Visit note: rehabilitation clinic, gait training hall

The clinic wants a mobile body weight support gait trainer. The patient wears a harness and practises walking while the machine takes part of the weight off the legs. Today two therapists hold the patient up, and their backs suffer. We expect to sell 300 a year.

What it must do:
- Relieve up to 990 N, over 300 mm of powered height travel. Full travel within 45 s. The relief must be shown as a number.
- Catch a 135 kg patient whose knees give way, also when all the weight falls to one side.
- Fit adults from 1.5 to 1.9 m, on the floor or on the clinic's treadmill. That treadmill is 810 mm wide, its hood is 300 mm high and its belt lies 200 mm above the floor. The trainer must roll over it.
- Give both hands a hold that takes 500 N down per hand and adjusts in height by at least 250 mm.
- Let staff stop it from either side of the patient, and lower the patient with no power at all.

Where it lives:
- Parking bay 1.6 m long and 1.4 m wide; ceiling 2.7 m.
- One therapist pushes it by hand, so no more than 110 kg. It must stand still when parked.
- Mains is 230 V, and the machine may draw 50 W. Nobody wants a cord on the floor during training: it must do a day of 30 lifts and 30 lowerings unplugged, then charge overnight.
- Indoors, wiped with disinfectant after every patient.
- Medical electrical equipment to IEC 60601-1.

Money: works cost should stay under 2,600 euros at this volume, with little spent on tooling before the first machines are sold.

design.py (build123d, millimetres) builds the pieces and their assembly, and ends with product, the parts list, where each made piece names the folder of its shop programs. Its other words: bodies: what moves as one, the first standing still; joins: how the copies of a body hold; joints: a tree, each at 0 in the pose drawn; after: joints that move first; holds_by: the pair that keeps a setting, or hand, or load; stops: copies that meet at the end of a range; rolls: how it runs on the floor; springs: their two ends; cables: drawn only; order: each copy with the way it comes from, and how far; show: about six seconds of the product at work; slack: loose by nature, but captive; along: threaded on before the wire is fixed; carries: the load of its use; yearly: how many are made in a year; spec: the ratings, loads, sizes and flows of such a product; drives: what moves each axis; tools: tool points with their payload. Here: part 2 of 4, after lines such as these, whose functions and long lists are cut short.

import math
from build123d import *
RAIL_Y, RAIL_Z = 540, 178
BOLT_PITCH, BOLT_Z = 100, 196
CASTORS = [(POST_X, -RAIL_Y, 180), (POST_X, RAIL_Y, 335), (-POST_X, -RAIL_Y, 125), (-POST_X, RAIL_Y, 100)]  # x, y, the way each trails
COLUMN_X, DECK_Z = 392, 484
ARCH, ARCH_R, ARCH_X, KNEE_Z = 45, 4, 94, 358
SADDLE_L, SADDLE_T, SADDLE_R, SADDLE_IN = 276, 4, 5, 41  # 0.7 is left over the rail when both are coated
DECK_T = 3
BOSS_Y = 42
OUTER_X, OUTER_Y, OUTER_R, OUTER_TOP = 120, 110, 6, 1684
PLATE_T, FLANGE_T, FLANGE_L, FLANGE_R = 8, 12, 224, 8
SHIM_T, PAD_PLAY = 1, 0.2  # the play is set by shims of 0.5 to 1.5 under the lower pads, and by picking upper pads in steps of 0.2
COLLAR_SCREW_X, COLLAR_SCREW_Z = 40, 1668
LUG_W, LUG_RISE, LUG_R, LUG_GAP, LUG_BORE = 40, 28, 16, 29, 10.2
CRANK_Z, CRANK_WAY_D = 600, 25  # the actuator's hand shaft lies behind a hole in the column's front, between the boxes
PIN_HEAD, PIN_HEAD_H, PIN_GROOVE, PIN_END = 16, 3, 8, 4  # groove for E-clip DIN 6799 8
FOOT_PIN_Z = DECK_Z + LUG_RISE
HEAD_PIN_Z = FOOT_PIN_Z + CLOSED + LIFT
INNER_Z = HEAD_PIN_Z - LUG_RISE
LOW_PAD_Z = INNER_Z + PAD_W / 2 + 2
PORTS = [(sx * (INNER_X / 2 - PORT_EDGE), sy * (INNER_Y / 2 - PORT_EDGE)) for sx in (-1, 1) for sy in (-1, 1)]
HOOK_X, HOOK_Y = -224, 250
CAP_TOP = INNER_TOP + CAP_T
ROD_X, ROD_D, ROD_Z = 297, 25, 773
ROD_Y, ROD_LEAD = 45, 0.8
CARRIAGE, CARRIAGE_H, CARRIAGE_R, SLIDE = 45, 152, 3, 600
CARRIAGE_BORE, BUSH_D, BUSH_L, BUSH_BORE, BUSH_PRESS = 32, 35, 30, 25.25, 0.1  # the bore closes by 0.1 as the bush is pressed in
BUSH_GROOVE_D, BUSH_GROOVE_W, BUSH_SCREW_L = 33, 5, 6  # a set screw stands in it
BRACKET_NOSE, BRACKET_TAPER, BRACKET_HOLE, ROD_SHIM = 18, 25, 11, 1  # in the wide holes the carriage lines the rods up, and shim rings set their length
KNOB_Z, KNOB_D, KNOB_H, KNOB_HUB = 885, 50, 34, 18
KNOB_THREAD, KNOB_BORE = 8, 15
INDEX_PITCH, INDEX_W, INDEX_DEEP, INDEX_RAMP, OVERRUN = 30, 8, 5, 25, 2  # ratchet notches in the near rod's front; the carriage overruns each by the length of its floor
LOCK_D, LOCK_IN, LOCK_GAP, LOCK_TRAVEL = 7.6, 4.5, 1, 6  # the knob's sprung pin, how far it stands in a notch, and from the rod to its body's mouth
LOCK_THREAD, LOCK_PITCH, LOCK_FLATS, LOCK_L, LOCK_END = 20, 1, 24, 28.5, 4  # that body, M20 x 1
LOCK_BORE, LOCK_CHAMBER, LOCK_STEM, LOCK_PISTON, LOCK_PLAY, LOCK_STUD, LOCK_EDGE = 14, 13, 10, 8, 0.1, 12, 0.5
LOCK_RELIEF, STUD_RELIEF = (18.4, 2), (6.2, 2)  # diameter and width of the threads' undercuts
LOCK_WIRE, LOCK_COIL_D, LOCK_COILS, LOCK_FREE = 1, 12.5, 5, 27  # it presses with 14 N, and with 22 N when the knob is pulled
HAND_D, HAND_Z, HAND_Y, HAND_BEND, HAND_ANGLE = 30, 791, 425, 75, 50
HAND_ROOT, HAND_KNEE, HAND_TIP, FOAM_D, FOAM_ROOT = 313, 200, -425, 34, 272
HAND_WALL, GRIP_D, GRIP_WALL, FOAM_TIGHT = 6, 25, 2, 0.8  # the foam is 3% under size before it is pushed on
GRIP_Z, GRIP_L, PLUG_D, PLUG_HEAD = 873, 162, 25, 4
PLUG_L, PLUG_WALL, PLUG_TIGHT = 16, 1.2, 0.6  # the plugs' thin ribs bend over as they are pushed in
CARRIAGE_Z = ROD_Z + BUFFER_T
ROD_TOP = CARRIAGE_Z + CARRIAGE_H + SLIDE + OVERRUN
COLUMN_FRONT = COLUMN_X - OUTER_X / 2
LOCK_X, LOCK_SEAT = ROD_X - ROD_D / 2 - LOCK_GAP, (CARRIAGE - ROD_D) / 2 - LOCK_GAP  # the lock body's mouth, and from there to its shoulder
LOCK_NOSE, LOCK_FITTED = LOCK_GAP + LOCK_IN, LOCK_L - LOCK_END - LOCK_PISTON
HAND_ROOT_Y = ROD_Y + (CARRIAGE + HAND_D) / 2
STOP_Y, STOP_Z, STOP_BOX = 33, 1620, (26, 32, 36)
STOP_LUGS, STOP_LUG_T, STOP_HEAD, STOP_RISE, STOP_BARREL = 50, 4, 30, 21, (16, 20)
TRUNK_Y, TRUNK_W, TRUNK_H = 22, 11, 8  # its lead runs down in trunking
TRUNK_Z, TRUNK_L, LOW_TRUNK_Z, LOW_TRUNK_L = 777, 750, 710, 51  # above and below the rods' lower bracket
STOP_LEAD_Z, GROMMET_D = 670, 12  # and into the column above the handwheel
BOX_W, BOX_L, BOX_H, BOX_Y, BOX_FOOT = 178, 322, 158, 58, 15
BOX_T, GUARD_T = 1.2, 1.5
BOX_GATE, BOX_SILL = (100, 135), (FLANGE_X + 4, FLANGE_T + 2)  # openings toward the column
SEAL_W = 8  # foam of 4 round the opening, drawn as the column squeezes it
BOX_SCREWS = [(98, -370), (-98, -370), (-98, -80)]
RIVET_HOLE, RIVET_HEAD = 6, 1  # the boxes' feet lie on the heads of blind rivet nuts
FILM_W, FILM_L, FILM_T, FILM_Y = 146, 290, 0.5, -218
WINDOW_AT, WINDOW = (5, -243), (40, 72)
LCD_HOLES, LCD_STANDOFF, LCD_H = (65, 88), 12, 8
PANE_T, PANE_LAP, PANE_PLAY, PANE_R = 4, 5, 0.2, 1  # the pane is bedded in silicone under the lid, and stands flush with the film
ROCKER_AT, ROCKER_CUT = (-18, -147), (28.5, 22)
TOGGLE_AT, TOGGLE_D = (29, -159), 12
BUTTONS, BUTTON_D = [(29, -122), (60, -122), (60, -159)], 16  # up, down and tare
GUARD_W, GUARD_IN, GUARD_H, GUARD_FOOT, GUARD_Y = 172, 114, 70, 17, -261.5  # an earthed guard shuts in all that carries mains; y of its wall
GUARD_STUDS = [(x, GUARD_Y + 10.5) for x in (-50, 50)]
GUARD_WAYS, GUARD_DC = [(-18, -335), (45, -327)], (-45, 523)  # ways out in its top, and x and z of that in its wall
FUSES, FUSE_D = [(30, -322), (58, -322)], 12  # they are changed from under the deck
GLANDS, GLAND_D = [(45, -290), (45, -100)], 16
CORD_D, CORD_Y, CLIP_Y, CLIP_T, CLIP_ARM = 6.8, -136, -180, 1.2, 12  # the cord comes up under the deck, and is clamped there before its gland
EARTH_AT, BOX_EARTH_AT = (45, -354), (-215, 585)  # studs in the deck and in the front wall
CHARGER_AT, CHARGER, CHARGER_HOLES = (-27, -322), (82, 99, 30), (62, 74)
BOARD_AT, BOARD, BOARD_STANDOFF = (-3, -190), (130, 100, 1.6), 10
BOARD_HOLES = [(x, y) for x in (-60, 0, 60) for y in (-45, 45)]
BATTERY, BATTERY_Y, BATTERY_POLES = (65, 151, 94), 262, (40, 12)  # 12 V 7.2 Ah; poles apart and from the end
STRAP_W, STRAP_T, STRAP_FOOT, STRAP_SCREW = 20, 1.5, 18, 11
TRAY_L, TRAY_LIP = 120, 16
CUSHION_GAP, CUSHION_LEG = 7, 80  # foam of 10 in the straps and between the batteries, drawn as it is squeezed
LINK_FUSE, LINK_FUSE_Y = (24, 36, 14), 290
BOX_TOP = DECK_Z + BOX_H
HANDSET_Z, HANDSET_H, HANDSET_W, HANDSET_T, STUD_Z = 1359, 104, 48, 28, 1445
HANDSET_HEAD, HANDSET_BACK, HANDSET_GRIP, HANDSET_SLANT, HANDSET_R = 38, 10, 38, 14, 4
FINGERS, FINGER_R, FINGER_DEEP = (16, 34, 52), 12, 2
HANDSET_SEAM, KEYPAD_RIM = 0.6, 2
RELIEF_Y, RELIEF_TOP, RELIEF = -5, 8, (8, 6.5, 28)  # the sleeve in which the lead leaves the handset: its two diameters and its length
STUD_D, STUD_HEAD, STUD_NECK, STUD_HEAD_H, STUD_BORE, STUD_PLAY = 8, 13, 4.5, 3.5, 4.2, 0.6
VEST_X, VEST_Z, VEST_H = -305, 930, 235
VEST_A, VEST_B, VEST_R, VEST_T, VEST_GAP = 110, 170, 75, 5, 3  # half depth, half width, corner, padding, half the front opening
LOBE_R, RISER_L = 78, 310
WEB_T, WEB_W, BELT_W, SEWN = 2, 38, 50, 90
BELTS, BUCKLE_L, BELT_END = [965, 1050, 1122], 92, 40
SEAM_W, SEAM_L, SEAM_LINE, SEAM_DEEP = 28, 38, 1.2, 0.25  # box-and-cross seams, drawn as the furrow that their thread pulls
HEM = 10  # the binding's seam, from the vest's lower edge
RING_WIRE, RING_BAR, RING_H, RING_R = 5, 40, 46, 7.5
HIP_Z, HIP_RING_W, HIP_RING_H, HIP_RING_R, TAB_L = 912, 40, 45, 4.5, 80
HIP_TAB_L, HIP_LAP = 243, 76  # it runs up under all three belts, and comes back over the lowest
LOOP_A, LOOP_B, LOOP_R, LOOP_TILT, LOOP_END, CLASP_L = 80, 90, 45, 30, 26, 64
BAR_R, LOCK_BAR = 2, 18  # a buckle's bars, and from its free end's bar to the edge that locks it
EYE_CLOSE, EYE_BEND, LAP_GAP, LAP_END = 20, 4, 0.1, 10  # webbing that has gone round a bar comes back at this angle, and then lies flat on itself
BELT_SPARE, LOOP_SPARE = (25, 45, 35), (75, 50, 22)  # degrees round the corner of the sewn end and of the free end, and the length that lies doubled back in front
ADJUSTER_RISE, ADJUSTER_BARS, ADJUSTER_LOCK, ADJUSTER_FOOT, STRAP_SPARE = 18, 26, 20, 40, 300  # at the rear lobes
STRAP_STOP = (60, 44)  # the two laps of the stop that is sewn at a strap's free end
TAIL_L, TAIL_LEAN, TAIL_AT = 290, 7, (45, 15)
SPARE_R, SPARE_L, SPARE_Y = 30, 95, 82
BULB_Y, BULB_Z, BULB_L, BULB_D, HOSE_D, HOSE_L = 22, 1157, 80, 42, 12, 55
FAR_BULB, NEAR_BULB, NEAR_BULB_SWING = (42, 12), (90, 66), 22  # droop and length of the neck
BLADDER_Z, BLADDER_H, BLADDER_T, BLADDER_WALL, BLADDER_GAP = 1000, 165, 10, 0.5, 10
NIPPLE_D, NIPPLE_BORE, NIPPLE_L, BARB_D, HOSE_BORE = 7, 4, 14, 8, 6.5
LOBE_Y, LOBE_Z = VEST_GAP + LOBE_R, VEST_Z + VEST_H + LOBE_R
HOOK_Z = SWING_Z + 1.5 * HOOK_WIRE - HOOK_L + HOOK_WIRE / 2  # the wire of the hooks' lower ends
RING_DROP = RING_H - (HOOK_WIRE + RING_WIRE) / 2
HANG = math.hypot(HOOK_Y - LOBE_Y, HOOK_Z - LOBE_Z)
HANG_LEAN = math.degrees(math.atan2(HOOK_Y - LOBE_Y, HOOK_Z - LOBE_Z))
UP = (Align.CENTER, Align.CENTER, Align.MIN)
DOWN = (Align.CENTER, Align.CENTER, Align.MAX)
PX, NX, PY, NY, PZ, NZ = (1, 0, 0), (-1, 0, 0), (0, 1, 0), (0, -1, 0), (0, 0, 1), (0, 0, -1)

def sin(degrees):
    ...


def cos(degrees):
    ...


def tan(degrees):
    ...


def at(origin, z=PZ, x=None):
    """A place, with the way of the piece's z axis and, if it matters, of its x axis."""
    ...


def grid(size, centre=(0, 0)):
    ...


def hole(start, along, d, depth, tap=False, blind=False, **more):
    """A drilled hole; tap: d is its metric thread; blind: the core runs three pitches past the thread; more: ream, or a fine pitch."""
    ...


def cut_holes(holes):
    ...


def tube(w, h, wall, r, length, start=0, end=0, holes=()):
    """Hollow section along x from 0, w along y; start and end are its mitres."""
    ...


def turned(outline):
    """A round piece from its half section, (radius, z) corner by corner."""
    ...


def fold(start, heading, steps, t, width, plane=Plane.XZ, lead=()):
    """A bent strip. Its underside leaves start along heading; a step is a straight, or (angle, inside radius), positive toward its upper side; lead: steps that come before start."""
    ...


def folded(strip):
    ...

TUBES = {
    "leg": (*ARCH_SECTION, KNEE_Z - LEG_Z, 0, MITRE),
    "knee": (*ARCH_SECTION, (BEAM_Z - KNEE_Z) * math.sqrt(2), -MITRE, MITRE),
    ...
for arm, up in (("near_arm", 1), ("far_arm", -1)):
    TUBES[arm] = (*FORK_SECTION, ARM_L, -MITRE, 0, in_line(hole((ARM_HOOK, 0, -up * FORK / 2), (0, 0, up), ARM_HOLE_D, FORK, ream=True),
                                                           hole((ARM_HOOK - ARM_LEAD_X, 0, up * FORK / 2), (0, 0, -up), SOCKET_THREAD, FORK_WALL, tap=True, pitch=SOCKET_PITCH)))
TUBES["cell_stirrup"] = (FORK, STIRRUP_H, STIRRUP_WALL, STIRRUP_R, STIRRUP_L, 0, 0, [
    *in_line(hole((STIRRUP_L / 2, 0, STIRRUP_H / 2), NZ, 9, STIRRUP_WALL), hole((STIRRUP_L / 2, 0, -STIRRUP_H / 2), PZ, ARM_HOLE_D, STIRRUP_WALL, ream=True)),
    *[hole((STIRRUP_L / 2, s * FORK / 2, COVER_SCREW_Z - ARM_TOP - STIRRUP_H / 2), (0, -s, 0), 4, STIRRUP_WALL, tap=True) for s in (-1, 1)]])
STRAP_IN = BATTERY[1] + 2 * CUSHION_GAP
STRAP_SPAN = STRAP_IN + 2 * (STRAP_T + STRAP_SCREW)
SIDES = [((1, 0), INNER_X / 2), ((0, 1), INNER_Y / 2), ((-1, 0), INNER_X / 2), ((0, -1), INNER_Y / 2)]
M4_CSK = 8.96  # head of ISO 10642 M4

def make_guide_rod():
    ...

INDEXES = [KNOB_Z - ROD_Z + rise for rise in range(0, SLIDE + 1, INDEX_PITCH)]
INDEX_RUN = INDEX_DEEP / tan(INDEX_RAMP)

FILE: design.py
def make_index_rod():
    """The lock pin stands on a notch's square foot, and rides up its ramp when the handrails are raised."""
    with BuildPart() as notch:
        for depth, length in ((INDEX_DEEP, OVERRUN), (0, OVERRUN + INDEX_RUN)):
            with BuildSketch(Plane.YZ.offset(depth - ROD_D / 2)):
                with Locations((0, length / 2)):
                    SlotCenterToCenter(length, INDEX_W, rotation=90)
        loft(ruled=True)
    with BuildPart() as rod:
        add(make_guide_rod())
        with Locations(*[(0, 0, z) for z in INDEXES]):
            add(notch.part, mode=Mode.SUBTRACT)
    return rod.part


REACH = COLUMN_FRONT - ROD_X
BRACKET_ROOT = ROD_Y + (BRACKET_NOSE - REACH * sin(BRACKET_TAPER)) / cos(BRACKET_TAPER)


def make_rod_bracket():
    with BuildPart() as bracket:
        with BuildSketch():
            with BuildLine():
                nose = CenterArc((0, ROD_Y), BRACKET_NOSE, 90 - BRACKET_TAPER, 90 + BRACKET_TAPER)
                Polyline(nose @ 1, (-BRACKET_NOSE, 0), (REACH, 0), (REACH, BRACKET_ROOT), nose @ 0)
            make_face()
            with Locations((0, ROD_Y)):
                Circle(BRACKET_HOLE / 2, mode=Mode.SUBTRACT)
            mirror(about=Plane.XZ)
            with Locations((REACH, TRUNK_Y)):
                SlotOverall(2 * TRUNK_W, TRUNK_W, mode=Mode.SUBTRACT)  # for the stop's lead
        extrude(amount=PLATE_T)
    return bracket.part


CARRIAGE_WALL = (CARRIAGE - CARRIAGE_BORE) / 2 + 1
BUSH_SCREWS = [BUSH_L / 2, CARRIAGE_H - BUSH_L / 2]
BUSH_SCREW_HOLES = [hole((-CARRIAGE / 2, 0, z), PX, 4, CARRIAGE_WALL, tap=True) for z in BUSH_SCREWS]
LOCK_HOLE = hole((-CARRIAGE / 2, 0, KNOB_Z - CARRIAGE_Z), PX, LOCK_THREAD, LOCK_SEAT + 2, tap=True, pitch=LOCK_PITCH)


def carriage_block(holes):
    with BuildPart() as carriage:
        with BuildSketch():
            RectangleRounded(CARRIAGE, CARRIAGE, CARRIAGE_R)
            Circle(CARRIAGE_BORE / 2, mode=Mode.SUBTRACT)
        extrude(amount=CARRIAGE_H)
        with Locations(at((0, 0, 0)), at((0, 0, CARRIAGE_H), NZ)):
            Cylinder(BUSH_D / 2, BUSH_L, align=UP, mode=Mode.SUBTRACT)
            Cone(BUSH_D / 2 + 0.5, BUSH_D / 2, 0.5, align=UP, mode=Mode.SUBTRACT)
        cut_holes(holes)
    return carriage.part


def make_carriage():
    return carriage_block([*BUSH_SCREW_HOLES, LOCK_HOLE])


def make_far_carriage():
    return carriage_block(BUSH_SCREW_HOLES)


def make_carriage_bush():
    outer, inner, low, high = (BUSH_D + BUSH_PRESS) / 2, BUSH_BORE / 2, (BUSH_L - BUSH_GROOVE_W) / 2, (BUSH_L + BUSH_GROOVE_W) / 2
    return turned([(inner, 0), (outer, 0), (outer, low), (BUSH_GROOVE_D / 2, low), (BUSH_GROOVE_D / 2, high), (outer, high), (outer, BUSH_L - 0.5), (outer - 0.5, BUSH_L), (inner + 0.5, BUSH_L), (inner, BUSH_L - 0.5)])


def make_carriage_tie():
    return tube(*TUBES["carriage_tie"])


def make_lock_body():
    """Its mouth is z = 0. The pin's piston runs in the bore and stops on its floor; the spring lies in the chamber behind."""
    r, (relief, width) = LOCK_THREAD / 2, LOCK_RELIEF
    with BuildPart() as body:
        with BuildSketch(Plane.XY.offset(LOCK_SEAT)):
            RegularPolygon(LOCK_FLATS / 2, 6, major_radius=False)
        extrude(amount=LOCK_L - LOCK_SEAT)
        with Locations((0, 0, LOCK_L)):
            Cone(LOCK_FLATS / 2 + LOCK_L, LOCK_FLATS / 2 - LOCK_EDGE, LOCK_L + LOCK_EDGE, align=DOWN, mode=Mode.INTERSECT)
        add(turned([(0, 0), (r - LOCK_EDGE, 0), (r, LOCK_EDGE), (r, LOCK_SEAT - width), (relief / 2, LOCK_SEAT - width), (relief / 2, LOCK_SEAT), (0, LOCK_SEAT)]))
        cut_holes([hole((0, 0, 0), PZ, d, depth) for d, depth in ((LOCK_BORE, LOCK_PISTON + LOCK_TRAVEL), (LOCK_CHAMBER, LOCK_L - LOCK_END), (LOCK_STEM, LOCK_L))])
        Cone(LOCK_BORE / 2 + LOCK_EDGE, LOCK_BORE / 2, LOCK_EDGE, align=UP, mode=Mode.SUBTRACT)
    return body.part


def make_lock_pin():
    """Its piston's face is z = 0, and the knob is screwed against the shoulder of its stem."""
    nose, piston, stem, stud = LOCK_D / 2, (LOCK_BORE - LOCK_PLAY) / 2, (LOCK_STEM - LOCK_PLAY) / 2, KNOB_THREAD / 2
    (relief, width), end = STUD_RELIEF, LOCK_L + LOCK_STUD
    return turned([(0, -LOCK_NOSE), (nose - LOCK_EDGE, -LOCK_NOSE), (nose, LOCK_EDGE - LOCK_NOSE), (nose, 0), (piston, 0), (piston, LOCK_PISTON), (stem, LOCK_PISTON), (stem, LOCK_L),
                   (relief / 2, LOCK_L), (relief / 2, LOCK_L + width), (stud, LOCK_L + width), (stud, end - 2 * LOCK_EDGE), (stud - 2 * LOCK_EDGE, end), (0, end)])


def make_lock_spring():
    return make_washer(LOCK_COIL_D - 2 * LOCK_WIRE, LOCK_COIL_D, LOCK_FITTED)


def make_star_knob():
    with BuildPart() as knob:
        with BuildSketch(Plane.XY.offset(KNOB_H / 2)) as star:
            Circle(KNOB_D / 2)
            with PolarLocations(KNOB_D * 0.56, 7):
                Circle(KNOB_D * 0.15, mode=Mode.SUBTRACT)
            fillet(star.vertices(), 3)
        extrude(amount=KNOB_H / 2)
        with Locations((0, 0, KNOB_H - KNOB_D * 0.9)):
            Sphere(KNOB_D * 0.9, mode=Mode.INTERSECT)
        Cylinder(KNOB_HUB / 2, KNOB_H / 2, align=UP)
        cut_holes([hole((0, 0, 0), PZ, KNOB_THREAD, KNOB_BORE)])
    return knob.part


HAND_TANGENT = HAND_BEND * tan(HAND_ANGLE / 2)
HAND_SLANT = (HAND_Y - HAND_ROOT_Y) / sin(HAND_ANGLE)
HAND_ELBOW = HAND_KNEE - HAND_SLANT * cos(HAND_ANGLE)


def hand_sweep(start, end, outer, inner):
    with BuildPart() as rail:
        with BuildLine():
            FilletPolyline((start, HAND_ROOT_Y), (HAND_KNEE, HAND_ROOT_Y), (HAND_ELBOW, HAND_Y), (end, HAND_Y), radius=HAND_BEND)
        with BuildSketch(Plane.YZ.offset(start)):
            with Locations((HAND_ROOT_Y, 0)):
                Circle(outer / 2)
                Circle(inner / 2, mode=Mode.SUBTRACT)
        sweep()
    return rail.part


def make_handrail():
    return hand_sweep(HAND_ROOT, HAND_TIP, HAND_D, HAND_D - 2 * HAND_WALL)


def make_handrail_foam():
    return hand_sweep(FOAM_ROOT, HAND_TIP, FOAM_D, HAND_D - FOAM_TIGHT)


def make_tube_plug():
    shank = HAND_D / 2 - HAND_WALL - PLUG_WALL
    with BuildPart() as plug:
        Cylinder(PLUG_D / 2, PLUG_HEAD, align=UP)
        fillet(plug.edges().sort_by(Axis.Z)[-1], 1.6)
        Cylinder(PLUG_D / 2 - PLUG_WALL, PLUG_HEAD - PLUG_WALL, align=UP, mode=Mode.SUBTRACT)
        with Locations((0, 0, PLUG_HEAD - PLUG_WALL)):
            Cylinder(shank, PLUG_L, align=DOWN)
            with Locations(*[(0, 0, -2.8 * k) for k in (2, 3, 4, 5)]):
                Cylinder((HAND_D + PLUG_TIGHT) / 2 - HAND_WALL, 0.7, align=UP)  # ribs
            Cylinder(shank - PLUG_WALL, PLUG_L, align=DOWN, mode=Mode.SUBTRACT)
    return plug.part


def make_grip_tube():
    with BuildPart() as grip:
        with BuildSketch():
            Circle(GRIP_D / 2)
            Circle(GRIP_D / 2 - GRIP_WALL, mode=Mode.SUBTRACT)
        extrude(amount=GRIP_L)
    return grip.part


def make_grip_foam():
    with BuildPart() as foam:
        Cylinder(FOAM_D / 2, GRIP_L, align=UP)
        fillet(foam.edges().filter_by(GeomType.CIRCLE), 4)
        Cylinder((GRIP_D - FOAM_TIGHT) / 2, GRIP_L - 6, align=UP, mode=Mode.SUBTRACT)
    return foam.part


# Boxes: the middle of the top's outer face is the origin, and +y points to the column in the control box, away from it in the battery box
BOX_MID = BOX_Y + BOX_L / 2
BOX_BEND, BOX_SIDE = 2 * BOX_T, BOX_H - RIVET_HEAD
BOX_HAT = fold((-BOX_W / 2 - BOX_FOOT, -BOX_SIDE), 0, [BOX_FOOT - BOX_T, (90, BOX_T), BOX_SIDE - 2 * BOX_BEND, (-90, BOX_T), BOX_W - 2 * BOX_BEND, (-90, BOX_T), BOX_SIDE - 2 * BOX_BEND, (90, BOX_T), BOX_FOOT - BOX_T], BOX_T, BOX_L)
END_W, END_H = BOX_W - 2 * BOX_T, BOX_H - BOX_T
PANEL_HOLES = [(TOGGLE_AT, TOGGLE_D + 0.2), *[(place, BUTTON_D + 0.2) for place in BUTTONS]]
PANEL_WINDOWS = [(WINDOW_AT, WINDOW), (ROCKER_AT, ROCKER_CUT)]
FILM_WINDOWS = [(WINDOW_AT, WINDOW), (ROCKER_AT, (ROCKER_CUT[0] + 1.2, ROCKER_CUT[1]))]  # the switch's wings pass under its bezel


def foot_holes(side):
    return [hole((x, side * (y + BOX_MID), -BOX_SIDE), PZ, 5.5, BOX_T) for x, y in BOX_SCREWS]


CONTROL_HOLES = [*foot_holes(1), *[hole((x, y + BOX_MID, 0), NZ, d, BOX_T) for (x, y), d in PANEL_HOLES],
                 *[hole((x, y + BOX_MID, 0), NZ, 4.2, BOX_T) for x, y in grid(LCD_HOLES, WINDOW_AT)],
                 hole((-BOX_W / 2, BOX_EARTH_AT[0] + BOX_MID, BOX_EARTH_AT[1] - BOX_TOP), PX, 4, BOX_T)]
BATTERY_HOLES = foot_holes(-1)


def make_control_box():
    with BuildPart() as box:
        add(folded(BOX_HAT))
        cut_holes(CONTROL_HOLES)
        with BuildSketch():
            for (x, y), size in PANEL_WINDOWS:
                with Locations((x, y + BOX_MID)):
                    Rectangle(*size)
        extrude(amount=-BOX_T, mode=Mode.SUBTRACT)
    return box.part


def make_battery_box():
    with BuildPart() as box:
        add(folded(BOX_HAT))
        cut_holes(BATTERY_HOLES)
    return box.part


def box_end(openings):
    with BuildPart() as end:
        with BuildSketch() as outline:
            Rectangle(END_W, END_H, align=(Align.CENTER, Align.MIN))
            fillet(outline.vertices().group_by(Axis.Y)[-1], BOX_T)
            for size in openings:
                Rectangle(*size, align=(Align.CENTER, Align.MIN), mode=Mode.SUBTRACT)
        extrude(amount=BOX_T)
    return end.part


def make_outer_end():
    return box_end([])


def make_inner_end():
    return box_end([BOX_GATE, BOX_SILL])


def make_box_seal():
    """It keeps what runs down the column out of the box."""
    width, height = BOX_GATE
    with BuildPart() as seal:
        with BuildSketch():
            with Locations((0, BOX_SILL[1])):
                Rectangle(width + 2 * SEAL_W, height + SEAL_W - BOX_SILL[1], align=(Align.CENTER, Align.MIN))
            Rectangle(width, height, align=(Align.CENTER, Align.MIN), mode=Mode.SUBTRACT)
        extrude(amount=OUTER_Y / 2 - BOX_Y)
    return seal.part


PANEL_T = BOX_T + FILM_T
PANE, PANE_BOSS = [size + 2 * PANE_LAP for size in WINDOW], [size - 2 * PANE_PLAY for size in WINDOW]


def make_display_pane():
    """Its outer face is z = 0."""
    with BuildPart() as pane:
        with BuildSketch(Plane.XY.offset(-PANE_T)):
            RectangleRounded(*PANE, PANE_LAP)
        extrude(amount=PANE_T - PANEL_T)
        with BuildSketch():
            RectangleRounded(*PANE_BOSS, PANE_R)
        extrude(amount=-PANEL_T)
    return pane.part


GUARD = fold((GUARD_Y - GUARD_IN, 0), 90, [GUARD_H - GUARD_T, (-90, GUARD_T), GUARD_IN - 2 * GUARD_T, (-90, GUARD_T), GUARD_H - 3 * GUARD_T, (90, GUARD_T), GUARD_FOOT - GUARD_T], GUARD_T, GUARD_W, Plane.YZ)
GUARD_HOLES = [*[hole((x, y, 0), PZ, 5, GUARD_T) for x, y in GUARD_STUDS], *[hole((x, y, GUARD_H), PZ, GROMMET_D, GUARD_T) for x, y in GUARD_WAYS],
               hole((GUARD_DC[0], GUARD_Y, GUARD_DC[1] - DECK_Z), PY, GROMMET_D, GUARD_T)]


def make_mains_guard():
    """It stands on the deck; its two side walls are folded down from its top."""
    with BuildPart() as guard:
        add(folded(GUARD))
        with Locations(*[(s * (GUARD_W - GUARD_T) / 2, GUARD_Y - GUARD_IN / 2, 0) for s in (-1, 1)]):
            Box(GUARD_T, GUARD_IN + 1, GUARD_H + 0.5, align=UP)
        cut_holes(GUARD_HOLES)
    return guard.part


def make_panel_film():
    with BuildPart() as film:
        with BuildSketch():
            with Locations((0, FILM_Y)):
                RectangleRounded(FILM_W, FILM_L, 3)
            for place, d in PANEL_HOLES:
                with Locations(place):
                    Circle(d / 2, mode=Mode.SUBTRACT)
            for place, size in FILM_WINDOWS:
                with Locations(place):
                    Rectangle(*size, mode=Mode.SUBTRACT)
        extrude(amount=FILM_T)
    return film.part


TRAY_IN = 2 * BATTERY[0] + CUSHION_GAP
BATTERY_TRAY = fold((-TRAY_IN / 2 - STRAP_T, TRAY_LIP), -90, [TRAY_LIP - 2 * STRAP_T, (90, STRAP_T), TRAY_IN - 2 * STRAP_T, (90, STRAP_T), TRAY_LIP - 2 * STRAP_T], STRAP_T, TRAY_L)
STRAP_LEG = BATTERY[2] + CUSHION_GAP - 2 * STRAP_T
BATTERY_STRAP = fold((-STRAP_IN / 2 - STRAP_T - STRAP_FOOT, 0), 0, [STRAP_FOOT - STRAP_T, (90, STRAP_T), STRAP_LEG, (-90, STRAP_T), STRAP_IN - 2 * STRAP_T, (-90, STRAP_T), STRAP_LEG, (90, STRAP_T), STRAP_FOOT - STRAP_T], STRAP_T, STRAP_W, Plane.YZ)
STRAP_HOLES = [hole((0, s * STRAP_SPAN / 2, 0), PZ, 5, STRAP_T) for s in (-1, 1)]


def make_battery_tray():
    return folded(BATTERY_TRAY)


def make_battery_strap():
    with BuildPart() as strap:
        add(folded(BATTERY_STRAP))
        cut_holes(STRAP_HOLES)
    return strap.part


def make_battery_cushion():
    """It lines the strap, whose underside is z = 0."""
    with BuildPart() as cushion:
        with BuildSketch(Plane.YZ) as side:
            Rectangle(STRAP_IN, CUSHION_LEG, align=(Align.CENTER, Align.MAX))
            fillet(side.vertices().group_by(Axis.Y)[-1], STRAP_T)
            with Locations((0, -CUSHION_GAP)):
                Rectangle(STRAP_IN - 2 * CUSHION_GAP, CUSHION_LEG, align=(Align.CENTER, Align.MAX), mode=Mode.SUBTRACT)
        extrude(amount=STRAP_W / 2, both=True)
    return cushion.part


def make_middle_cushion():
    with BuildPart() as cushion:
        Box(CUSHION_GAP, TRAY_L, STRAP_W, align=(Align.MIN, Align.CENTER, Align.MIN))
    return cushion.part


def make_control_board():
    with BuildPart() as board:
        with BuildSketch():
            Rectangle(*BOARD[:2])
            with Locations(*BOARD_HOLES):
                Circle(3.2 / 2, mode=Mode.SUBTRACT)
        extrude(amount=BOARD[2])
    return board.part


STUD_H = STUD_NECK + STUD_HEAD_H
STUD_OUTLINE = [(STUD_BORE / 2, 0), (STUD_D / 2, 0), (STUD_D / 2, STUD_NECK), (STUD_HEAD / 2, STUD_NECK), (STUD_HEAD / 2, STUD_H - 0.5), (STUD_HEAD / 2 - 0.5, STUD_H), (M4_CSK / 2, STUD_H), (STUD_BORE / 2, STUD_H - (M4_CSK - STUD_BORE) / 2)]


def make_handset_stud():
    return turned(STUD_OUTLINE)


# Bought electrical parts: a panel part seats on z = 0 and its works hang below
POLE_Y = BATTERY_POLES[1] - BATTERY[1] / 2


def make_battery():
    with BuildPart() as battery:
        Box(*BATTERY, align=UP)
        chamfer(battery.edges(), 1.5)
        with Locations(*[(s * BATTERY_POLES[0] / 2, POLE_Y, BATTERY[2]) for s in (-1, 1)]):
            Box(4.8, 0.8, 7, align=UP)  # Faston 187 tabs
    return battery.part


def make_battery_fuse():
    width, length, height = LINK_FUSE
    with BuildPart() as holder:
        Box(width, length, height, align=UP)
        fillet(holder.edges().filter_by(Axis.Z), 4)
    return holder.part


CHARGER_POLES = [(9.5 * k, 9 - CHARGER[1] / 2) for k in (-1, 0, 1)] + [(GUARD_DC[0] - CHARGER_AT[0] + 4.75 * s, CHARGER[1] / 2 - 9) for s in (-1, 1)]  # L, N and earth at one end, minus and plus at the other


def make_charger():
    width, length, height = CHARGER
    with BuildPart() as charger:
        Box(width, length, height - 13, align=UP)
        Box(width, length - 34, height, align=UP)
        with Locations(*[(x, y, height - 13) for x, y in CHARGER_POLES]):
            Cylinder(3.3, 2.5, align=UP)
        with Locations((0, 0, height)):
            with GridLocations(12, 12, 6, 5):
                Cylinder(3, 2, mode=Mode.SUBTRACT)
        cut_holes([hole((x, y, 0), PZ, 3, 4) for x, y in grid(CHARGER_HOLES)])
    return charger.part


def make_display():
    with BuildPart() as display:
        with BuildSketch():
            Rectangle(70, 93)
            with Locations(*grid(LCD_HOLES)):
                Circle(3.2 / 2, mode=Mode.SUBTRACT)
        extrude(amount=-1.6)
        Box(50, 80, LCD_H, align=UP)
        with Locations((-31, 0, -1.6)):
            Box(5, 16, 7, align=DOWN)  # keyed socket
    return display.part


ROCKER_TABS = grid((10, 11))


def make_rocker_housing():
    with BuildPart() as housing:
        Box(31, 25, 2.2, align=UP)
        Box(ROCKER_CUT[0] - 0.1, ROCKER_CUT[1] - 0.1, 17, align=DOWN)
        with Locations(*[(s * ROCKER_CUT[0] / 2, 0, -PANEL_T - 0.05) for s in (-1, 1)]):
            Box(1, 10, 5, align=DOWN)  # snap wings
        with Locations(*[(x, y, -17) for x, y in ROCKER_TABS]):
            Box(0.8, 6.3, 9, align=DOWN)
    return housing.part


BOOT_TOP, BOOT_L, ROCKER_LEAD_D = 8, 34, 7


def make_switch_boot():
    """It is pulled over the mains switch's body and tabs, and grips the lead's sheath."""
    with BuildPart() as boot:
        with Locations((0, 0, -BOOT_TOP)):
            Box(ROCKER_CUT[0] + 2, ROCKER_CUT[1] + 2, BOOT_L, align=DOWN)
            fillet(boot.edges().group_by(Axis.Z)[0], 1.5)
            Box(ROCKER_CUT[0] - 0.4, ROCKER_CUT[1] - 0.4, BOOT_L - 1.2, align=DOWN, mode=Mode.SUBTRACT)
            Cylinder(ROCKER_LEAD_D / 2, BOOT_L, align=DOWN, mode=Mode.SUBTRACT)
    return boot.part


def make_rocker():
    with BuildPart() as rocker:
        with BuildSketch(Plane.XZ):
            Polygon((-11.5, 2.2), (11.5, 2.2), (10.5, 8), (0, 4.5), (-11.5, 3.5), align=None)
        extrude(amount=9, both=True)
    return rocker.part


def make_toggle():
    with BuildPart() as toggle:
        with Locations((0, 0, -PANEL_T)):
            Box(17.5, 29, 20, align=DOWN)
            Cylinder(TOGGLE_D / 2, 12, align=UP)
            with Locations((0, -9, -20), (0, 9, -20)):
                Box(6.3, 0.8, 8, align=DOWN)
        with Locations(Location((0, 0, 8), (9, 0, 0))):
            Cone(2, 2.7, 19, align=UP)
    return toggle.part


def make_push_button():
    with BuildPart() as button:
        Cylinder(9, 2, align=UP)
        Cylinder(6.5, 5, align=UP)
        fillet(button.edges().sort_by(Axis.Z)[-1], 1.5)
        Cylinder(BUTTON_D / 2, 15, align=DOWN)
        Cylinder(7, 26, align=DOWN)
        with Locations((-4, 0, -26), (4, 0, -26)):
            Box(0.5, 2.8, 7, align=DOWN)
    return button.part


def make_stop_box():
    """Its back lies on x = 0."""
    with BuildPart() as box:
        Box(*STOP_BOX, align=(Align.MAX, Align.CENTER, Align.CENTER))
        fillet(box.edges().filter_by(Axis.X), 3)
        with BuildSketch(Plane.YZ):
            SlotCenterToCenter(STOP_LUGS, 12, rotation=90)
            with GridLocations(1, STOP_LUGS, 1, 2):
                Circle(4.5 / 2, mode=Mode.SUBTRACT)
        extrude(amount=-STOP_LUG_T)
        with Locations((0, TRUNK_Y - STOP_Y, -STOP_BOX[2] / 2)):
            Box(TRUNK_H, 5, 12, align=(Align.MAX, Align.CENTER, Align.CENTER), mode=Mode.SUBTRACT)  # for the lead
        cut_holes([hole((-STOP_BOX[0], 0, 0), PX, *STOP_BARREL)])
    return box.part


def make_stop_button():
    with BuildPart() as button:
        with Locations((0, 0, STOP_RISE)):
            Cylinder(STOP_HEAD / 2, 12, align=DOWN)
        fillet(button.edges().sort_by(Axis.Z)[-1], 6)
        Cylinder(10, 5, align=UP)
        Cylinder(7, STOP_RISE / 2, align=UP)
        Cylinder(STOP_BARREL[0] / 2, STOP_BARREL[1], align=DOWN)
    return button.part


def trunking(length):
    """Its back lies on x = 0."""
    with BuildPart() as duct:
        with BuildSketch():
            with Locations((-TRUNK_H / 2, 0)):
                RectangleRounded(TRUNK_H, TRUNK_W, 1.5)
                RectangleRounded(TRUNK_H - 2, TRUNK_W - 2, 0.5, mode=Mode.SUBTRACT)
        extrude(amount=length)
    return duct.part


def make_trunking():
    return trunking(TRUNK_L)


def make_low_trunking():
    return trunking(LOW_TRUNK_L)


def make_cord_clip():
    """Its screw is the z axis, and the cord runs along y."""
    r = CORD_D / 2 + CLIP_T
    with BuildPart() as clip:
        with BuildSketch(Plane.XZ):
            with Locations((-5, 0)):
                Rectangle(CLIP_ARM + 5, 2 * CLIP_T, align=(Align.MIN, Align.MIN))
            with Locations((CLIP_ARM, r)):
                Circle(r)
                Circle(CORD_D / 2, mode=Mode.SUBTRACT)
        extrude(amount=5, both=True)
        cut_holes([hole((0, 0, 0), PZ, 4.3, 2 * CLIP_T)])
    return clip.part


def make_fuse_holder():
    with BuildPart() as holder:
        Cylinder(7.5, 3, align=UP)
        Cylinder(5.5, 10, align=UP)
        Cylinder(FUSE_D / 2, 10, align=DOWN)
        Cylinder(5, 30, align=DOWN)
        with Locations((-3, 0, -30), (3, 0, -30)):
            Box(0.5, 2.8, 7, align=DOWN)
    return holder.part


def make_gland():
    with BuildPart() as gland:
        Cylinder(9.5, 23, align=UP)
        fillet(gland.edges().sort_by(Axis.Z)[-1], 4)
        with BuildSketch():
            RegularPolygon(10, 6, major_radius=False)
        extrude(amount=6)
        Cylinder(GLAND_D / 2, 9, align=DOWN)
        Cylinder(3.5, 60, mode=Mode.SUBTRACT)
    return gland.part


def make_grommet(d, lip, wall):
    r = d / 2
    return turned([(r - lip, 2), (r + lip, 2), (r + lip, 0), (r, 0), (r, -wall), (r + 0.4 * lip, -wall), (r, -wall - 2), (r - lip, -wall - 2)])

def make_ring_terminal():
    with BuildPart() as terminal:
        with BuildSketch():
            Circle(4.25)
            Rectangle(10, 4, align=(Align.MIN, Align.CENTER))
            Circle(2.15, mode=Mode.SUBTRACT)
        extrude(amount=0.8)
        with Locations(at((8, 0, 2.5), PX)):
            Cylinder(2.15, 10, align=UP)
    return terminal.part


HANDSET_MID = (HANDSET_BACK + HANDSET_T) / 2


def handset_outline(x, inset=0):
    """A wide head on a grip that is hollowed for the fingers, with a slanted foot."""
    far, neck = HANDSET_W / 2, HANDSET_H - HANDSET_HEAD
    with BuildSketch(Plane.YZ.offset(x)) as outline:
        Polygon((far - HANDSET_GRIP, 0), (far, HANDSET_SLANT), (far, HANDSET_H), (-far, HANDSET_H), (-far, neck), (far - HANDSET_GRIP, neck), align=None)
        fillet(outline.vertices(), HANDSET_R)
        with Locations(*[(far - HANDSET_GRIP + FINGER_DEEP - FINGER_R, z) for z in FINGERS]):
            Circle(FINGER_R, mode=Mode.SUBTRACT)
        if inset:
            offset(amount=-inset)
    return outline.sketch


def make_handset():
    """Its back lies on x = 0, and it hangs by a keyhole slot that opens downward; a seam parts its two shells."""
    hang, shell = STUD_Z - HANDSET_Z, (HANDSET_T - HANDSET_BACK - HANDSET_SEAM) / 2
    with BuildPart() as handset:
        extrude(handset_outline(HANDSET_BACK), amount=shell, dir=PX)
        extrude(handset_outline(HANDSET_BACK + shell, HANDSET_SEAM), amount=HANDSET_SEAM, dir=PX)
        extrude(handset_outline(HANDSET_T - shell), amount=shell, dir=PX)
        with BuildSketch(Plane.YZ):
            with Locations((0, HANDSET_H - HANDSET_HEAD / 2)):
                RectangleRounded(HANDSET_W, HANDSET_HEAD, HANDSET_R)
        extrude(amount=HANDSET_BACK)
        for x, depth, d in ((0, STUD_NECK, STUD_D + STUD_PLAY), (STUD_NECK - STUD_PLAY, STUD_HEAD_H + 2 * STUD_PLAY, STUD_HEAD + 2 * STUD_PLAY)):
            with BuildSketch(Plane.YZ.offset(x)):
                with Locations((0, hang - STUD_PLAY / 2 - HANDSET_HEAD / 2)):
                    SlotCenterToCenter(HANDSET_HEAD, d, rotation=90)
            extrude(amount=depth, mode=Mode.SUBTRACT)
        cut_holes([hole((HANDSET_MID, RELIEF_Y, 0), PZ, RELIEF[0], RELIEF_TOP)])
    return handset.part


def make_handset_keypad():
    with BuildPart() as keypad:
        extrude(handset_outline(HANDSET_T, KEYPAD_RIM), amount=0.8, dir=PX)
        with Locations(*[at((HANDSET_T, s * 10, HANDSET_H - 26), PX) for s in (-1, 1)]):
            Cylinder(7, 2, align=UP)  # up and down keys
    return keypad.part


def make_handset_sleeve():
    """It hangs from z = 0."""
    root, tip, length = RELIEF
    return turned([(2.5, 0), (root / 2, 0), (root / 2, -RELIEF_TOP), (tip / 2, -length), (2.5, -length)])


def make_mains_plug():
    """It lies on its back, and the cord leaves along +y."""
    with BuildPart() as plug:
        Cylinder(20, 24, align=UP)
        fillet(plug.edges().filter_by(GeomType.CIRCLE), 4)
        with Locations(at((0, 10, 10), PY)):
            Cone(9, 5, 42, align=UP)
        with Locations((0, 0, 24)):
            with PolarLocations(9, 3, 90):
                Box(6.3, 1.5, 18, align=UP)
    return plug.part


# Harness
VEST_FRONT, VEST_SIDE = VEST_B - VEST_R, VEST_A - VEST_R
VEST_TALL = VEST_H + LOBE_R


def girdle(a, b, r, t, gap, width, lead=(), tail=()):
    """A band round a rounded rectangle, a and b its outer half sizes, open by twice gap at +x."""
    corner = (90, r - t)
    return fold((a, gap), 90, [b - r - gap, corner, 2 * (a - r), corner, 2 * (b - r), corner, 2 * (a - r), corner, b - r - gap, *tail], t, width, Plane.XY, lead)


def eye(r, side, gap=LAP_GAP):
    """Steps of webbing round a bar of radius r and back to within gap of itself, and how far from the bar it lies flat."""
    bend = EYE_BEND + WEB_T
    slant = (r * (1 + cos(EYE_CLOSE)) - gap - bend * (1 - cos(EYE_CLOSE))) / sin(EYE_CLOSE)
    return [(side * (180 + EYE_CLOSE), r), slant, (-side * EYE_CLOSE, EYE_BEND)], (r + bend) * sin(EYE_CLOSE) + slant * cos(EYE_CLOSE)


def buckled(a, b, r, gap, spare):
    """At -y its end goes round the buckle's bar and is sewn back over 75; at +y it runs through the buckle's lock, and its spare length lies doubled on it."""
    (turn, reach), (sewn, free, back) = eye(BAR_R, -1), spare
    turn, second = [*turn, b - r - gap - reach], r + LAP_GAP
    free_end = [*turn, (-free, second), LAP_END, (180, BAR_R), LAP_END, (free, second + WEB_T + 2 * BAR_R), back]
    return girdle(a, b, r, WEB_T, gap, BELT_W, free_end[::-1], [*turn, (-sewn, second), LAP_END])


SPARE_OUT = 2 * WEB_T + LAP_GAP + 2 * BAR_R  # from a band to the top of its doubled end
BELT_OUT = 2 * WEB_T  # the belts lie on risers and hip tabs
VEST = girdle(VEST_A, VEST_B, VEST_R, VEST_T, VEST_GAP, VEST_TALL)
BELT = buckled(VEST_A + BELT_OUT, VEST_B + BELT_OUT, VEST_R + BELT_OUT, BELT_END, BELT_SPARE)
LEG_LOOP = buckled(LOOP_A, LOOP_B, LOOP_R, LOOP_END, LOOP_SPARE)
VEST_HOLES = [hole((VEST_A, s * BULB_Y, BULB_Z - VEST_Z - VEST_TALL / 2), NX, BARB_D + 0.5, VEST_T) for s in (-1, 1)]
SCOOP_RUN = LOBE_R * math.sqrt(3)  # two arcs lead from a lobe's crest down to the armpit


def scoop_section(s):
    """A section of what is cut away above the vest's edge, s along the cloth from the crest of the far front lobe."""
    r, flat = VEST_R - VEST_T / 2, VEST_FRONT - LOBE_Y
    turn = min(max(math.degrees((s - flat) / r), 0), 90)
    past = min(s - flat, 0) + max(s - flat - r * math.pi / 2, 0)
    centre = (VEST_SIDE + r * cos(turn) - past * sin(turn), VEST_FRONT + r * sin(turn) + past * cos(turn))
    drop = LOBE_R - math.sqrt(LOBE_R ** 2 - s ** 2) if s < SCOOP_RUN / 2 else math.sqrt(LOBE_R ** 2 - (SCOOP_RUN - s) ** 2)
    return Plane((*centre, VEST_TALL / 2 - drop), x_dir=(cos(turn), sin(turn), 0), z_dir=(sin(turn), -cos(turn), 0))


def make_vest():
    with BuildPart() as scoop:
        for k in range(19):
            with BuildSketch(scoop_section(k * SCOOP_RUN / 18)):
                Rectangle(2 * VEST_T, 2 * LOBE_R, align=(Align.CENTER, Align.MIN))
        loft()
    with BuildPart() as vest:
        add(folded(VEST))
        split(bisect_by=Plane.YZ)
        split(bisect_by=Plane.XZ, keep=Keep.BOTTOM)
        with BuildSketch(Plane.YZ):
            with Locations((0, VEST_TALL / 2 - LOBE_R)):
                Rectangle(LOBE_Y, 2 * LOBE_R, align=(Align.MIN, Align.MIN))
                with Locations((LOBE_Y, 0)):
                    Circle(LOBE_R, mode=Mode.SUBTRACT)
        extrude(amount=2 * VEST_A, mode=Mode.SUBTRACT)
        add(scoop.part, mode=Mode.SUBTRACT)
        with Locations((0, VEST_B, VEST_TALL / 2 - LOBE_R)):
            Box(2 * scoop_section(SCOOP_RUN).origin.X + 1, 4 * VEST_T, 2 * LOBE_R, align=UP, mode=Mode.SUBTRACT)
        mirror(about=Plane.YZ)
        mirror(about=Plane.XZ)
        with Locations((VEST_T / 2 - VEST_A, 0, -VEST_TALL / 2)):
            Box(VEST_T, 2 * VEST_GAP, VEST_H, align=UP)
        with Locations((0, 0, HEM - VEST_TALL / 2)):
            add(folded(girdle(VEST_A + 1, VEST_B + 1, VEST_R + 1, 1 + SEAM_DEEP, VEST_GAP / 2, SEAM_LINE)), mode=Mode.SUBTRACT)
        cut_holes(VEST_HOLES)
    return vest.part


def make_air_bladder():
    """It lines the vest, with a chamber for each side; their barbed nipples come out through the front."""
    inset, nipples = VEST_T + BLADDER_WALL, [at((VEST_A - VEST_T, s * BULB_Y, BULB_Z - BLADDER_Z - BLADDER_H / 2), PX) for s in (-1, 1)]
    with BuildPart() as bladder:
        add(folded(girdle(VEST_A - VEST_T, VEST_B - VEST_T, VEST_R - VEST_T, BLADDER_T, BLADDER_GAP, BLADDER_H)))
        add(folded(girdle(VEST_A - inset, VEST_B - inset, VEST_R - inset, BLADDER_T - 2 * BLADDER_WALL, BLADDER_GAP + BLADDER_WALL, BLADDER_H - 2 * BLADDER_WALL)), mode=Mode.SUBTRACT)
        with Locations((VEST_T + BLADDER_T / 2 - VEST_A, 0, 0)):
            Box(BLADDER_T, 2 * BLADDER_WALL, BLADDER_H)
        with Locations(*nipples):
            Cylinder(NIPPLE_D / 2, VEST_T + NIPPLE_L / 2, align=UP)
            with Locations((0, 0, VEST_T + NIPPLE_L / 2)):
                Cone(BARB_D / 2, HOSE_BORE / 2 - 0.5, NIPPLE_L / 2, align=UP)
            with Locations((0, 0, -2 * BLADDER_WALL)):
                Cylinder(NIPPLE_BORE / 2, 2 * NIPPLE_L, align=UP, mode=Mode.SUBTRACT)
    return bladder.part


def seam(place):
    """The furrow of a box-and-cross seam."""
    with BuildSketch(Plane(place)) as furrow:
        Rectangle(SEAM_W, SEAM_L)
        Rectangle(SEAM_W - 2 * SEAM_LINE, SEAM_L - 2 * SEAM_LINE, mode=Mode.SUBTRACT)
        for s in (-1, 1):
            Rectangle(math.hypot(SEAM_W, SEAM_L) - 2 * SEAM_LINE, SEAM_LINE, rotation=s * math.degrees(math.atan2(SEAM_L, SEAM_W)))
    return furrow.sketch


def make_belt():
    """On each side it is sewn to a hip tab."""
    with BuildPart() as belt:
        add(folded(BELT))
        for s in (-1, 1):
            extrude(seam(at((0, s * (VEST_B + BELT_OUT), 0), (0, s, 0), PX)), amount=SEAM_DEEP, dir=(0, -s, 0), mode=Mode.SUBTRACT)
    return belt.part


def make_leg_loop():
    return folded(LEG_LOOP)


def hanger_leg(offset, rise):
    """Lean and straight length of a hanging strap's leg whose foot lies offset from the ring's bar, and begins rise above the lobe."""
    across, drop = offset - HANG_BEND, HANG - RING_DROP - rise
    span = math.hypot(across, drop)
    lean = math.degrees(math.atan2(across, drop) + math.asin((HANG_BEND - RING_WIRE / 2) / span))
    return lean, math.sqrt(span ** 2 - (HANG_BEND - RING_WIRE / 2) ** 2)


HANG_BEND, ADJUSTER_FOLD = 40, 3
FRONT_FOOT, REAR_FOOT, CREST = VEST_X + VEST_A + WEB_T - HOOK_X, HOOK_X - VEST_X + VEST_A + WEB_T, RING_DROP - HANG  # the risers' faces and the lobes' crests, from the ring's bar
FRONT_LEAN, FRONT_LEG = hanger_leg(FRONT_FOOT, 0)
REAR_LEAN, REAR_LEG = hanger_leg(REAR_FOOT, ADJUSTER_RISE + ADJUSTER_BARS + ADJUSTER_FOOT)
TAB_EYE, TAB_REACH = eye(RING_WIRE / 2, 1)
HIP_EYE = eye(RING_WIRE / 2, 1, WEB_T)[0]
HANGER = fold((FRONT_FOOT + WEB_T, CREST - SEWN), 90,
              [SEWN, (FRONT_LEAN, HANG_BEND), FRONT_LEG, (180 - FRONT_LEAN - REAR_LEAN, RING_WIRE / 2), REAR_LEG, (REAR_LEAN, HANG_BEND), ADJUSTER_FOOT,
               *eye(RING_WIRE / 2, -1)[0], ADJUSTER_FOOT - TAB_REACH - LAP_END, (180, ADJUSTER_FOLD), STRAP_SPARE,
               *eye(BAR_R, -1)[0], STRAP_STOP[0], *eye(BAR_R, 1)[0], STRAP_STOP[1]], WEB_T, WEB_W)
STOP_SEAM = (-REAR_FOOT - 5 * WEB_T - 3 * LAP_GAP - 2 * ADJUSTER_FOLD, 0, CREST + ADJUSTER_RISE + ADJUSTER_BARS + ADJUSTER_FOOT - LAP_END - STRAP_SPARE + STRAP_STOP[0] - STRAP_STOP[1] / 2)
EYE_TAB = fold((RING_WIRE / 2 + WEB_T, -TAB_L), 90, [TAB_L, *TAB_EYE, TAB_L - TAB_REACH], WEB_T, WEB_W)
HIP_TAB = fold((RING_WIRE / 2 + WEB_T, -HIP_TAB_L), 90, [HIP_TAB_L, *HIP_EYE, HIP_LAP], WEB_T, WEB_W)
SPARE_CLOSE = 32
SPARE = fold((0, 0), -90, [SPARE_L, (180 + SPARE_CLOSE, SPARE_R), (SPARE_R * (1 + cos(SPARE_CLOSE)) - 3) / sin(SPARE_CLOSE)], WEB_T, WEB_W)


def make_hanging_strap():
    """Its front end is sewn on a riser; its rear end runs through an adjuster, which takes up 600 of it and so lifts the vest by 300.
    The free end is folded twice and sewn to a stop of three layers, which cannot pass the adjuster's lock."""
    with BuildPart() as strap:
        add(folded(HANGER))
        for z in (CREST - SEWN / 4 - SEAM_LINE, CREST - 3 * SEWN / 4 + SEAM_LINE):
            extrude(seam(at((FRONT_FOOT + WEB_T, 0, z), PX, PY)), amount=SEAM_DEEP, dir=NX, mode=Mode.SUBTRACT)
        extrude(seam(at(STOP_SEAM, NX, PY)), amount=SEAM_DEEP, dir=PX, mode=Mode.SUBTRACT)
    return strap.part


def make_hip_tab():
    return folded(HIP_TAB)


def make_eye_tab():
    return folded(EYE_TAB)


def make_belt_tail():
    return folded(SPARE)


def flat_webbing(length):
    with BuildPart() as webbing:
        with BuildSketch():
            Rectangle(length, WEB_W, align=(Align.MIN, Align.CENTER))
        extrude(amount=WEB_T)
    return webbing.part


def make_leg_tail():
    return flat_webbing(TAIL_L)


def make_riser():
    """It runs from the lobe to the hem under the belts, so that webbing, not padding, carries the patient."""
    return flat_webbing(RISER_L)


def make_strap_adjuster():
    """Its lower bar lies on the y axis; lifting its top lets the strap pay out."""
    lock, inside = ADJUSTER_BARS + ADJUSTER_LOCK, WEB_W + 1
    with BuildPart() as adjuster:
        with BuildSketch(Plane.XZ):
            with Locations((0, lock / 2)):
                SlotCenterToCenter(lock, 10, rotation=90)
        extrude(amount=inside / 2 + 3, both=True)
        Box(20, inside, 4 * lock, mode=Mode.SUBTRACT)
        for x, z, r in ((0, 0, RING_WIRE / 2), (0, ADJUSTER_BARS, RING_WIRE / 2), (RING_WIRE / 2 - WEB_T - LAP_GAP - BAR_R, lock, BAR_R)):
            with Locations(at((x, 0, z), PY)):
                Cylinder(r, inside + 2)
    return adjuster.part


def wire_ring(corners, r):
    with BuildPart() as ring:
        with BuildLine(Plane.YZ) as path:
            FilletPolyline(*corners, radius=r, close=True)
        first = path.wire().edges()[0]
        with BuildSketch(Plane(first @ 0, z_dir=first % 0)):
            Circle(RING_WIRE / 2)
        sweep()
    return ring.part


def make_delta_ring():
    """Its bar lies on the y axis."""
    slope = math.degrees(math.atan2(RING_H - 2 * RING_R, RING_BAR / 2))
    half = RING_BAR / 2 + RING_R / tan(slope / 2)
    return wire_ring([(-half, 0), (half, 0), (0, half * tan(slope))], RING_R)


def make_hip_ring():
    half = (HIP_RING_W + RING_WIRE) / 2
    return wire_ring([(-half, 0), (half, 0), (half, -HIP_RING_H), (-half, -HIP_RING_H)], HIP_RING_R)


def buckle(length, end):
    """It lies on z = 0; the ends of its band come along x and go round its two bars, and at +x a third bar locks the free end."""
    with BuildPart() as body:
        with BuildSketch():
            RectangleRounded(length, BELT_W + 12, 4)
        extrude(amount=11)
        chamfer(body.edges().group_by(Axis.Z)[-1], 2.5)
        Box(end + LOCK_BAR + 2 * BAR_R, BELT_W + 10, 2 * (WEB_T + BAR_R) + LAP_GAP, align=(Align.MIN, Align.CENTER, Align.MIN))
        with Locations(*[(s * (end - BAR_R - WEB_T - 0.5 + length / 2), 0) for s in (-1, 1)]):
            Box(length, BELT_W + 1, 30, mode=Mode.SUBTRACT)
        with Locations(*[at((s * end, 0, WEB_T + BAR_R), PY) for s in (-1, 1)]):
            Cylinder(BAR_R, BELT_W + 4)
        with Locations(at((end + LOCK_BAR, 0, 2 * WEB_T + LAP_GAP + BAR_R), PY)):
            Cylinder(BAR_R - LAP_GAP, BELT_W + 4)
    return body.part


def make_belt_buckle():
    with BuildPart() as body:
        add(buckle(BUCKLE_L, BELT_END))
        with Locations((0, -BELT_W / 2 - 14), (0, BELT_W / 2 + 14)):
            Cylinder(17, 30, mode=Mode.SUBTRACT)  # where the fingers press the prongs in
        with Locations((BELT_END - 18, 0, 10)):
            Box(1, 2 * BELT_W, 2, align=UP, mode=Mode.SUBTRACT)
    return body.part


def make_leg_buckle():
    return buckle(CLASP_L, LOOP_END)


def make_leg_buckle_button():
    with BuildPart() as button:
        with BuildSketch(Plane.XY.offset(11)):
            RectangleRounded(26, 30, 3)
        extrude(amount=2.5)
    return button.part


def hand_bulb(droop, neck):
    """Its hose starts at the origin, along x."""
    bend = Plane((HOSE_L, 0, 0), x_dir=(cos(droop), 0, -sin(droop)), z_dir=PY)
    with BuildPart() as bulb:
        with BuildSketch(bend):
            with Locations((BULB_L / 2 + neck, 0)):
                Ellipse(BULB_L / 2, BULB_D / 2)
            Rectangle(neck + HOSE_D, HOSE_D - 1, align=(Align.MIN, Align.CENTER))
            split(bisect_by=Plane.XZ)
        revolve(axis=Axis(bend.origin, bend.x_dir))
        with Locations(at((0, 0, 0), PX)):
            Cylinder(HOSE_D / 2, HOSE_L + HOSE_D / 2, align=UP)
            Cylinder(HOSE_BORE / 2, HOSE_L - HOSE_D / 2, align=UP, mode=Mode.SUBTRACT)  # up to the valve
    return bulb.part


def make_hand_bulb():
    return hand_bulb(*FAR_BULB)


def make_hanging_bulb():
    return hand_bulb(*NEAR_BULB)


# Standard parts
def make_screw(standard, d, length):
    head, high, key = {"ISO4762": {8: (13, 8, 6)}, "ISO7380": {4: (7.6, 2.2, 2.5), 8: (14, 4.4, 5)}, "ISO7045": {3: (5.6, 2.4, 1.8), 4: (8, 3.1, 2.4)},
                       "ISO4017": {8: (13, 5.3, 0), 10: (16, 6.4, 0)}, "ISO10642": {4: (M4_CSK, 2.48, 2.5)}, "ISO4026": {4: (4, 4, 2)}}[standard][d]
    with BuildPart() as screw:
        Cylinder(d / 2, length, align=DOWN)
        chamfer(screw.edges().sort_by(Axis.Z)[0], min(0.12 * d, 0.6))
        if standard == "ISO4017":
            with BuildSketch():
                RegularPolygon(head / 2, 6, major_radius=False)
            extrude(amount=high)
        elif standard == "ISO10642":
            Cone(d / 2, head / 2, high, align=DOWN)
        elif standard != "ISO4026":
            Cylinder(head / 2, high, align=UP)
            fillet(screw.edges().filter_by(GeomType.CIRCLE).sort_by(Axis.Z)[-1], high * (0.1 if standard == "ISO4762" else 0.65))
        if key:
            with BuildSketch(Plane.XY.offset(0 if standard in ("ISO10642", "ISO4026") else high)):
                RegularPolygon(key / 2, 6, major_radius=False)
            extrude(amount=-0.55 * high, mode=Mode.SUBTRACT)
    return screw.part


def make_nut(d, flats, high):
    with BuildPart() as nut:
        with BuildSketch():
            RegularPolygon(flats / 2, 6, major_radius=False)
            Circle(d / 2, mode=Mode.SUBTRACT)
        extrude(amount=high)
    return nut.part


def make_washer(bore, outside, thick):
    return turned([(bore / 2, 0), (outside / 2, 0), (outside / 2, thick), (bore / 2, thick)])


SPRING_WASHERS = {4: (4.1, 7.6, 0.9), 8: (8.1, 14.8, 2), 10: (10.2, 18.1, 2.2)}  # DIN 127 B, pressed flat


def make_spring_washer(d):
    with BuildPart() as washer:
        add(make_washer(*SPRING_WASHERS[d]))
        Box(2 * d, 0.3, d, align=(Align.MIN, Align.CENTER, Align.CENTER), mode=Mode.SUBTRACT)
    return washer.part


def make_nylon_nut():
    with BuildPart() as nut:
        add(make_nut(4, 7, 3.2))
        with Locations((0, 0, 3.2)):
            Cone(3.3, 2.8, 1.8, align=UP)
            Cylinder(2, 1.8, align=UP, mode=Mode.SUBTRACT)
    return nut.part


def make_clinch_stud(length):
    return turned([(0, 0), (2, 0), (2, length - 0.5), (1.5, length), (0, length)])


def make_rivet_nut():
    """Its head seats on z = 0; the thread lies in the last 4.5."""
    return turned([(2.35, RIVET_HEAD), (4.5, RIVET_HEAD), (4.5, 0), (2.95, 0), (2.95, -9.6), (2.55, -10), (2, -10), (2, -5.5), (2.35, -5.5)])


def make_e_clip():
    with BuildPart() as clip:
        with BuildSketch():
            Circle(8)
            Circle(PIN_GROOVE / 2, mode=Mode.SUBTRACT)
            Rectangle(10, 6.5, align=(Align.MIN, Align.CENTER), mode=Mode.SUBTRACT)
        extrude(amount=1)
    return clip.part


# Places that the assembly and the cables share
def castor(k):
    x, y, trail = CASTORS[k]
    return Pos(x, y) * Rot(0, 0, trail)


def on_panel(place, depth=0):
    return Pos(COLUMN_X + place[0], place[1], BOX_TOP + FILM_T - depth)


def on_deck(place, rise=0):
    return Pos(COLUMN_X + place[0], place[1], DECK_Z + rise)


def hanger(s):
    """The bar of the delta ring on side s."""
    return Pos(HOOK_X, s * HOOK_Y, HOOK_Z) * Rot(-s * HANG_LEAN, 0, 0) * Pos(0, 0, -RING_DROP)


HIP_Y = VEST_B + WEB_T + RING_WIRE / 2


def thigh(s):
    """The middle of the leg loop on side s, which hangs from the hip ring's lower bar; its free end lies toward the other leg."""
    return Pos(VEST_X, s * HIP_Y, HIP_Z - HIP_RING_H) * Rot(s * LOOP_TILT, 0, 0) * Pos(0, -s * (LOOP_B + RING_WIRE / 2 + WEB_T), BELT_W / 2 - TAB_L) * Rot(90 + 90 * s, 0, 0)


def leg_tail_place(s):
    """On the free end of a leg loop; it hangs down, and leans toward the other leg."""
    return thigh(s) * Pos(LOOP_A + SPARE_OUT, TAIL_AT[0], -s * TAIL_AT[1]) * Rot(-s * (LOOP_TILT + TAIL_LEAN), 0, 0) * at((0, 0, 0), PX, (0, 0, s))


BOTH = (-1, 1)
BOLTS = [(COLUMN_X + k * BOLT_PITCH, s * RAIL_Y) for s in BOTH for k in (-1, 0, 1)]
BOLT_SEATS = [at((x, y + s * (SADDLE_IN / 2 + SADDLE_T), BOLT_Z), (0, s, 0)) for s in BOTH for x, y in BOLTS]
BOSSES = grid((2 * ARCH_X, 2 * BOSS_Y), (COLUMN_X, 0))
ARCHES = [(COLUMN_X + k * ARCH_X, s) for k in BOTH for s in BOTH]
PINS = [at((COLUMN_X, 0, FOOT_PIN_Z), NY, PX), at((COLUMN_X, 0, HEAD_PIN_Z), PX, PY)]  # z points to the pin's head
PIN_SEAT = LUG_GAP / 2 + PLATE_T
ROD_SEATS = [at((ROD_X, s * ROD_Y, z), way) for z, way in ((ROD_Z - PLATE_T, NZ), (ROD_TOP + PLATE_T, PZ)) for s in BOTH]
BLOCKS = [Pos(ROD_X, s * ROD_Y, CARRIAGE_Z) for s in BOTH]
LOCK = at((LOCK_X, -ROD_Y, KNOB_Z), NX, PY)
CRANK = at((COLUMN_X, 0, CRANK_Z), NX, NZ)
GRIPS = [at((ROD_X, s * (ROD_Y + CARRIAGE / 2), GRIP_Z), (0, s, 0)) for s in BOTH]
ADJUSTERS = [hanger(s) * Pos(-REAR_FOOT - WEB_T - RING_WIRE / 2, 0, CREST + ADJUSTER_RISE) for s in BOTH]
RAILS = [Pos(0, 0, HAND_Z) * Rot(180, 0, 0), Pos(0, 0, HAND_Z)]
BOARD_Z = DECK_Z - DECK_T + BOARD_STANDOFF
BATTERIES = [(s * (BATTERY[0] + CUSHION_GAP) / 2, BATTERY_Y) for s in BOTH]
BATTERY_TOP = STRAP_T + BATTERY[2]
LOWER_PADS = [at((COLUMN_X + u * half, v * half, LOW_PAD_Z), (u, v, 0), PZ) for (u, v), half in SIDES]
UPPER_PADS = [at((COLUMN_X + u * (half + PAD_PLAY), v * (half + PAD_PLAY), OUTER_TOP), (u, v, 0), NZ) for (u, v), half in SIDES]
COLLAR_SEATS = [at((COLUMN_X + k * COLLAR_SCREW_X, s * OUTER_Y / 2, COLLAR_SCREW_Z), (0, s, 0)) for s in BOTH for k in BOTH]
PORT_SEATS = [[at((COLUMN_X + x, y, z), way) for x, y in PORTS] for z, way in ((INNER_Z - PLATE_T, NZ), (CAP_TOP, PZ))]
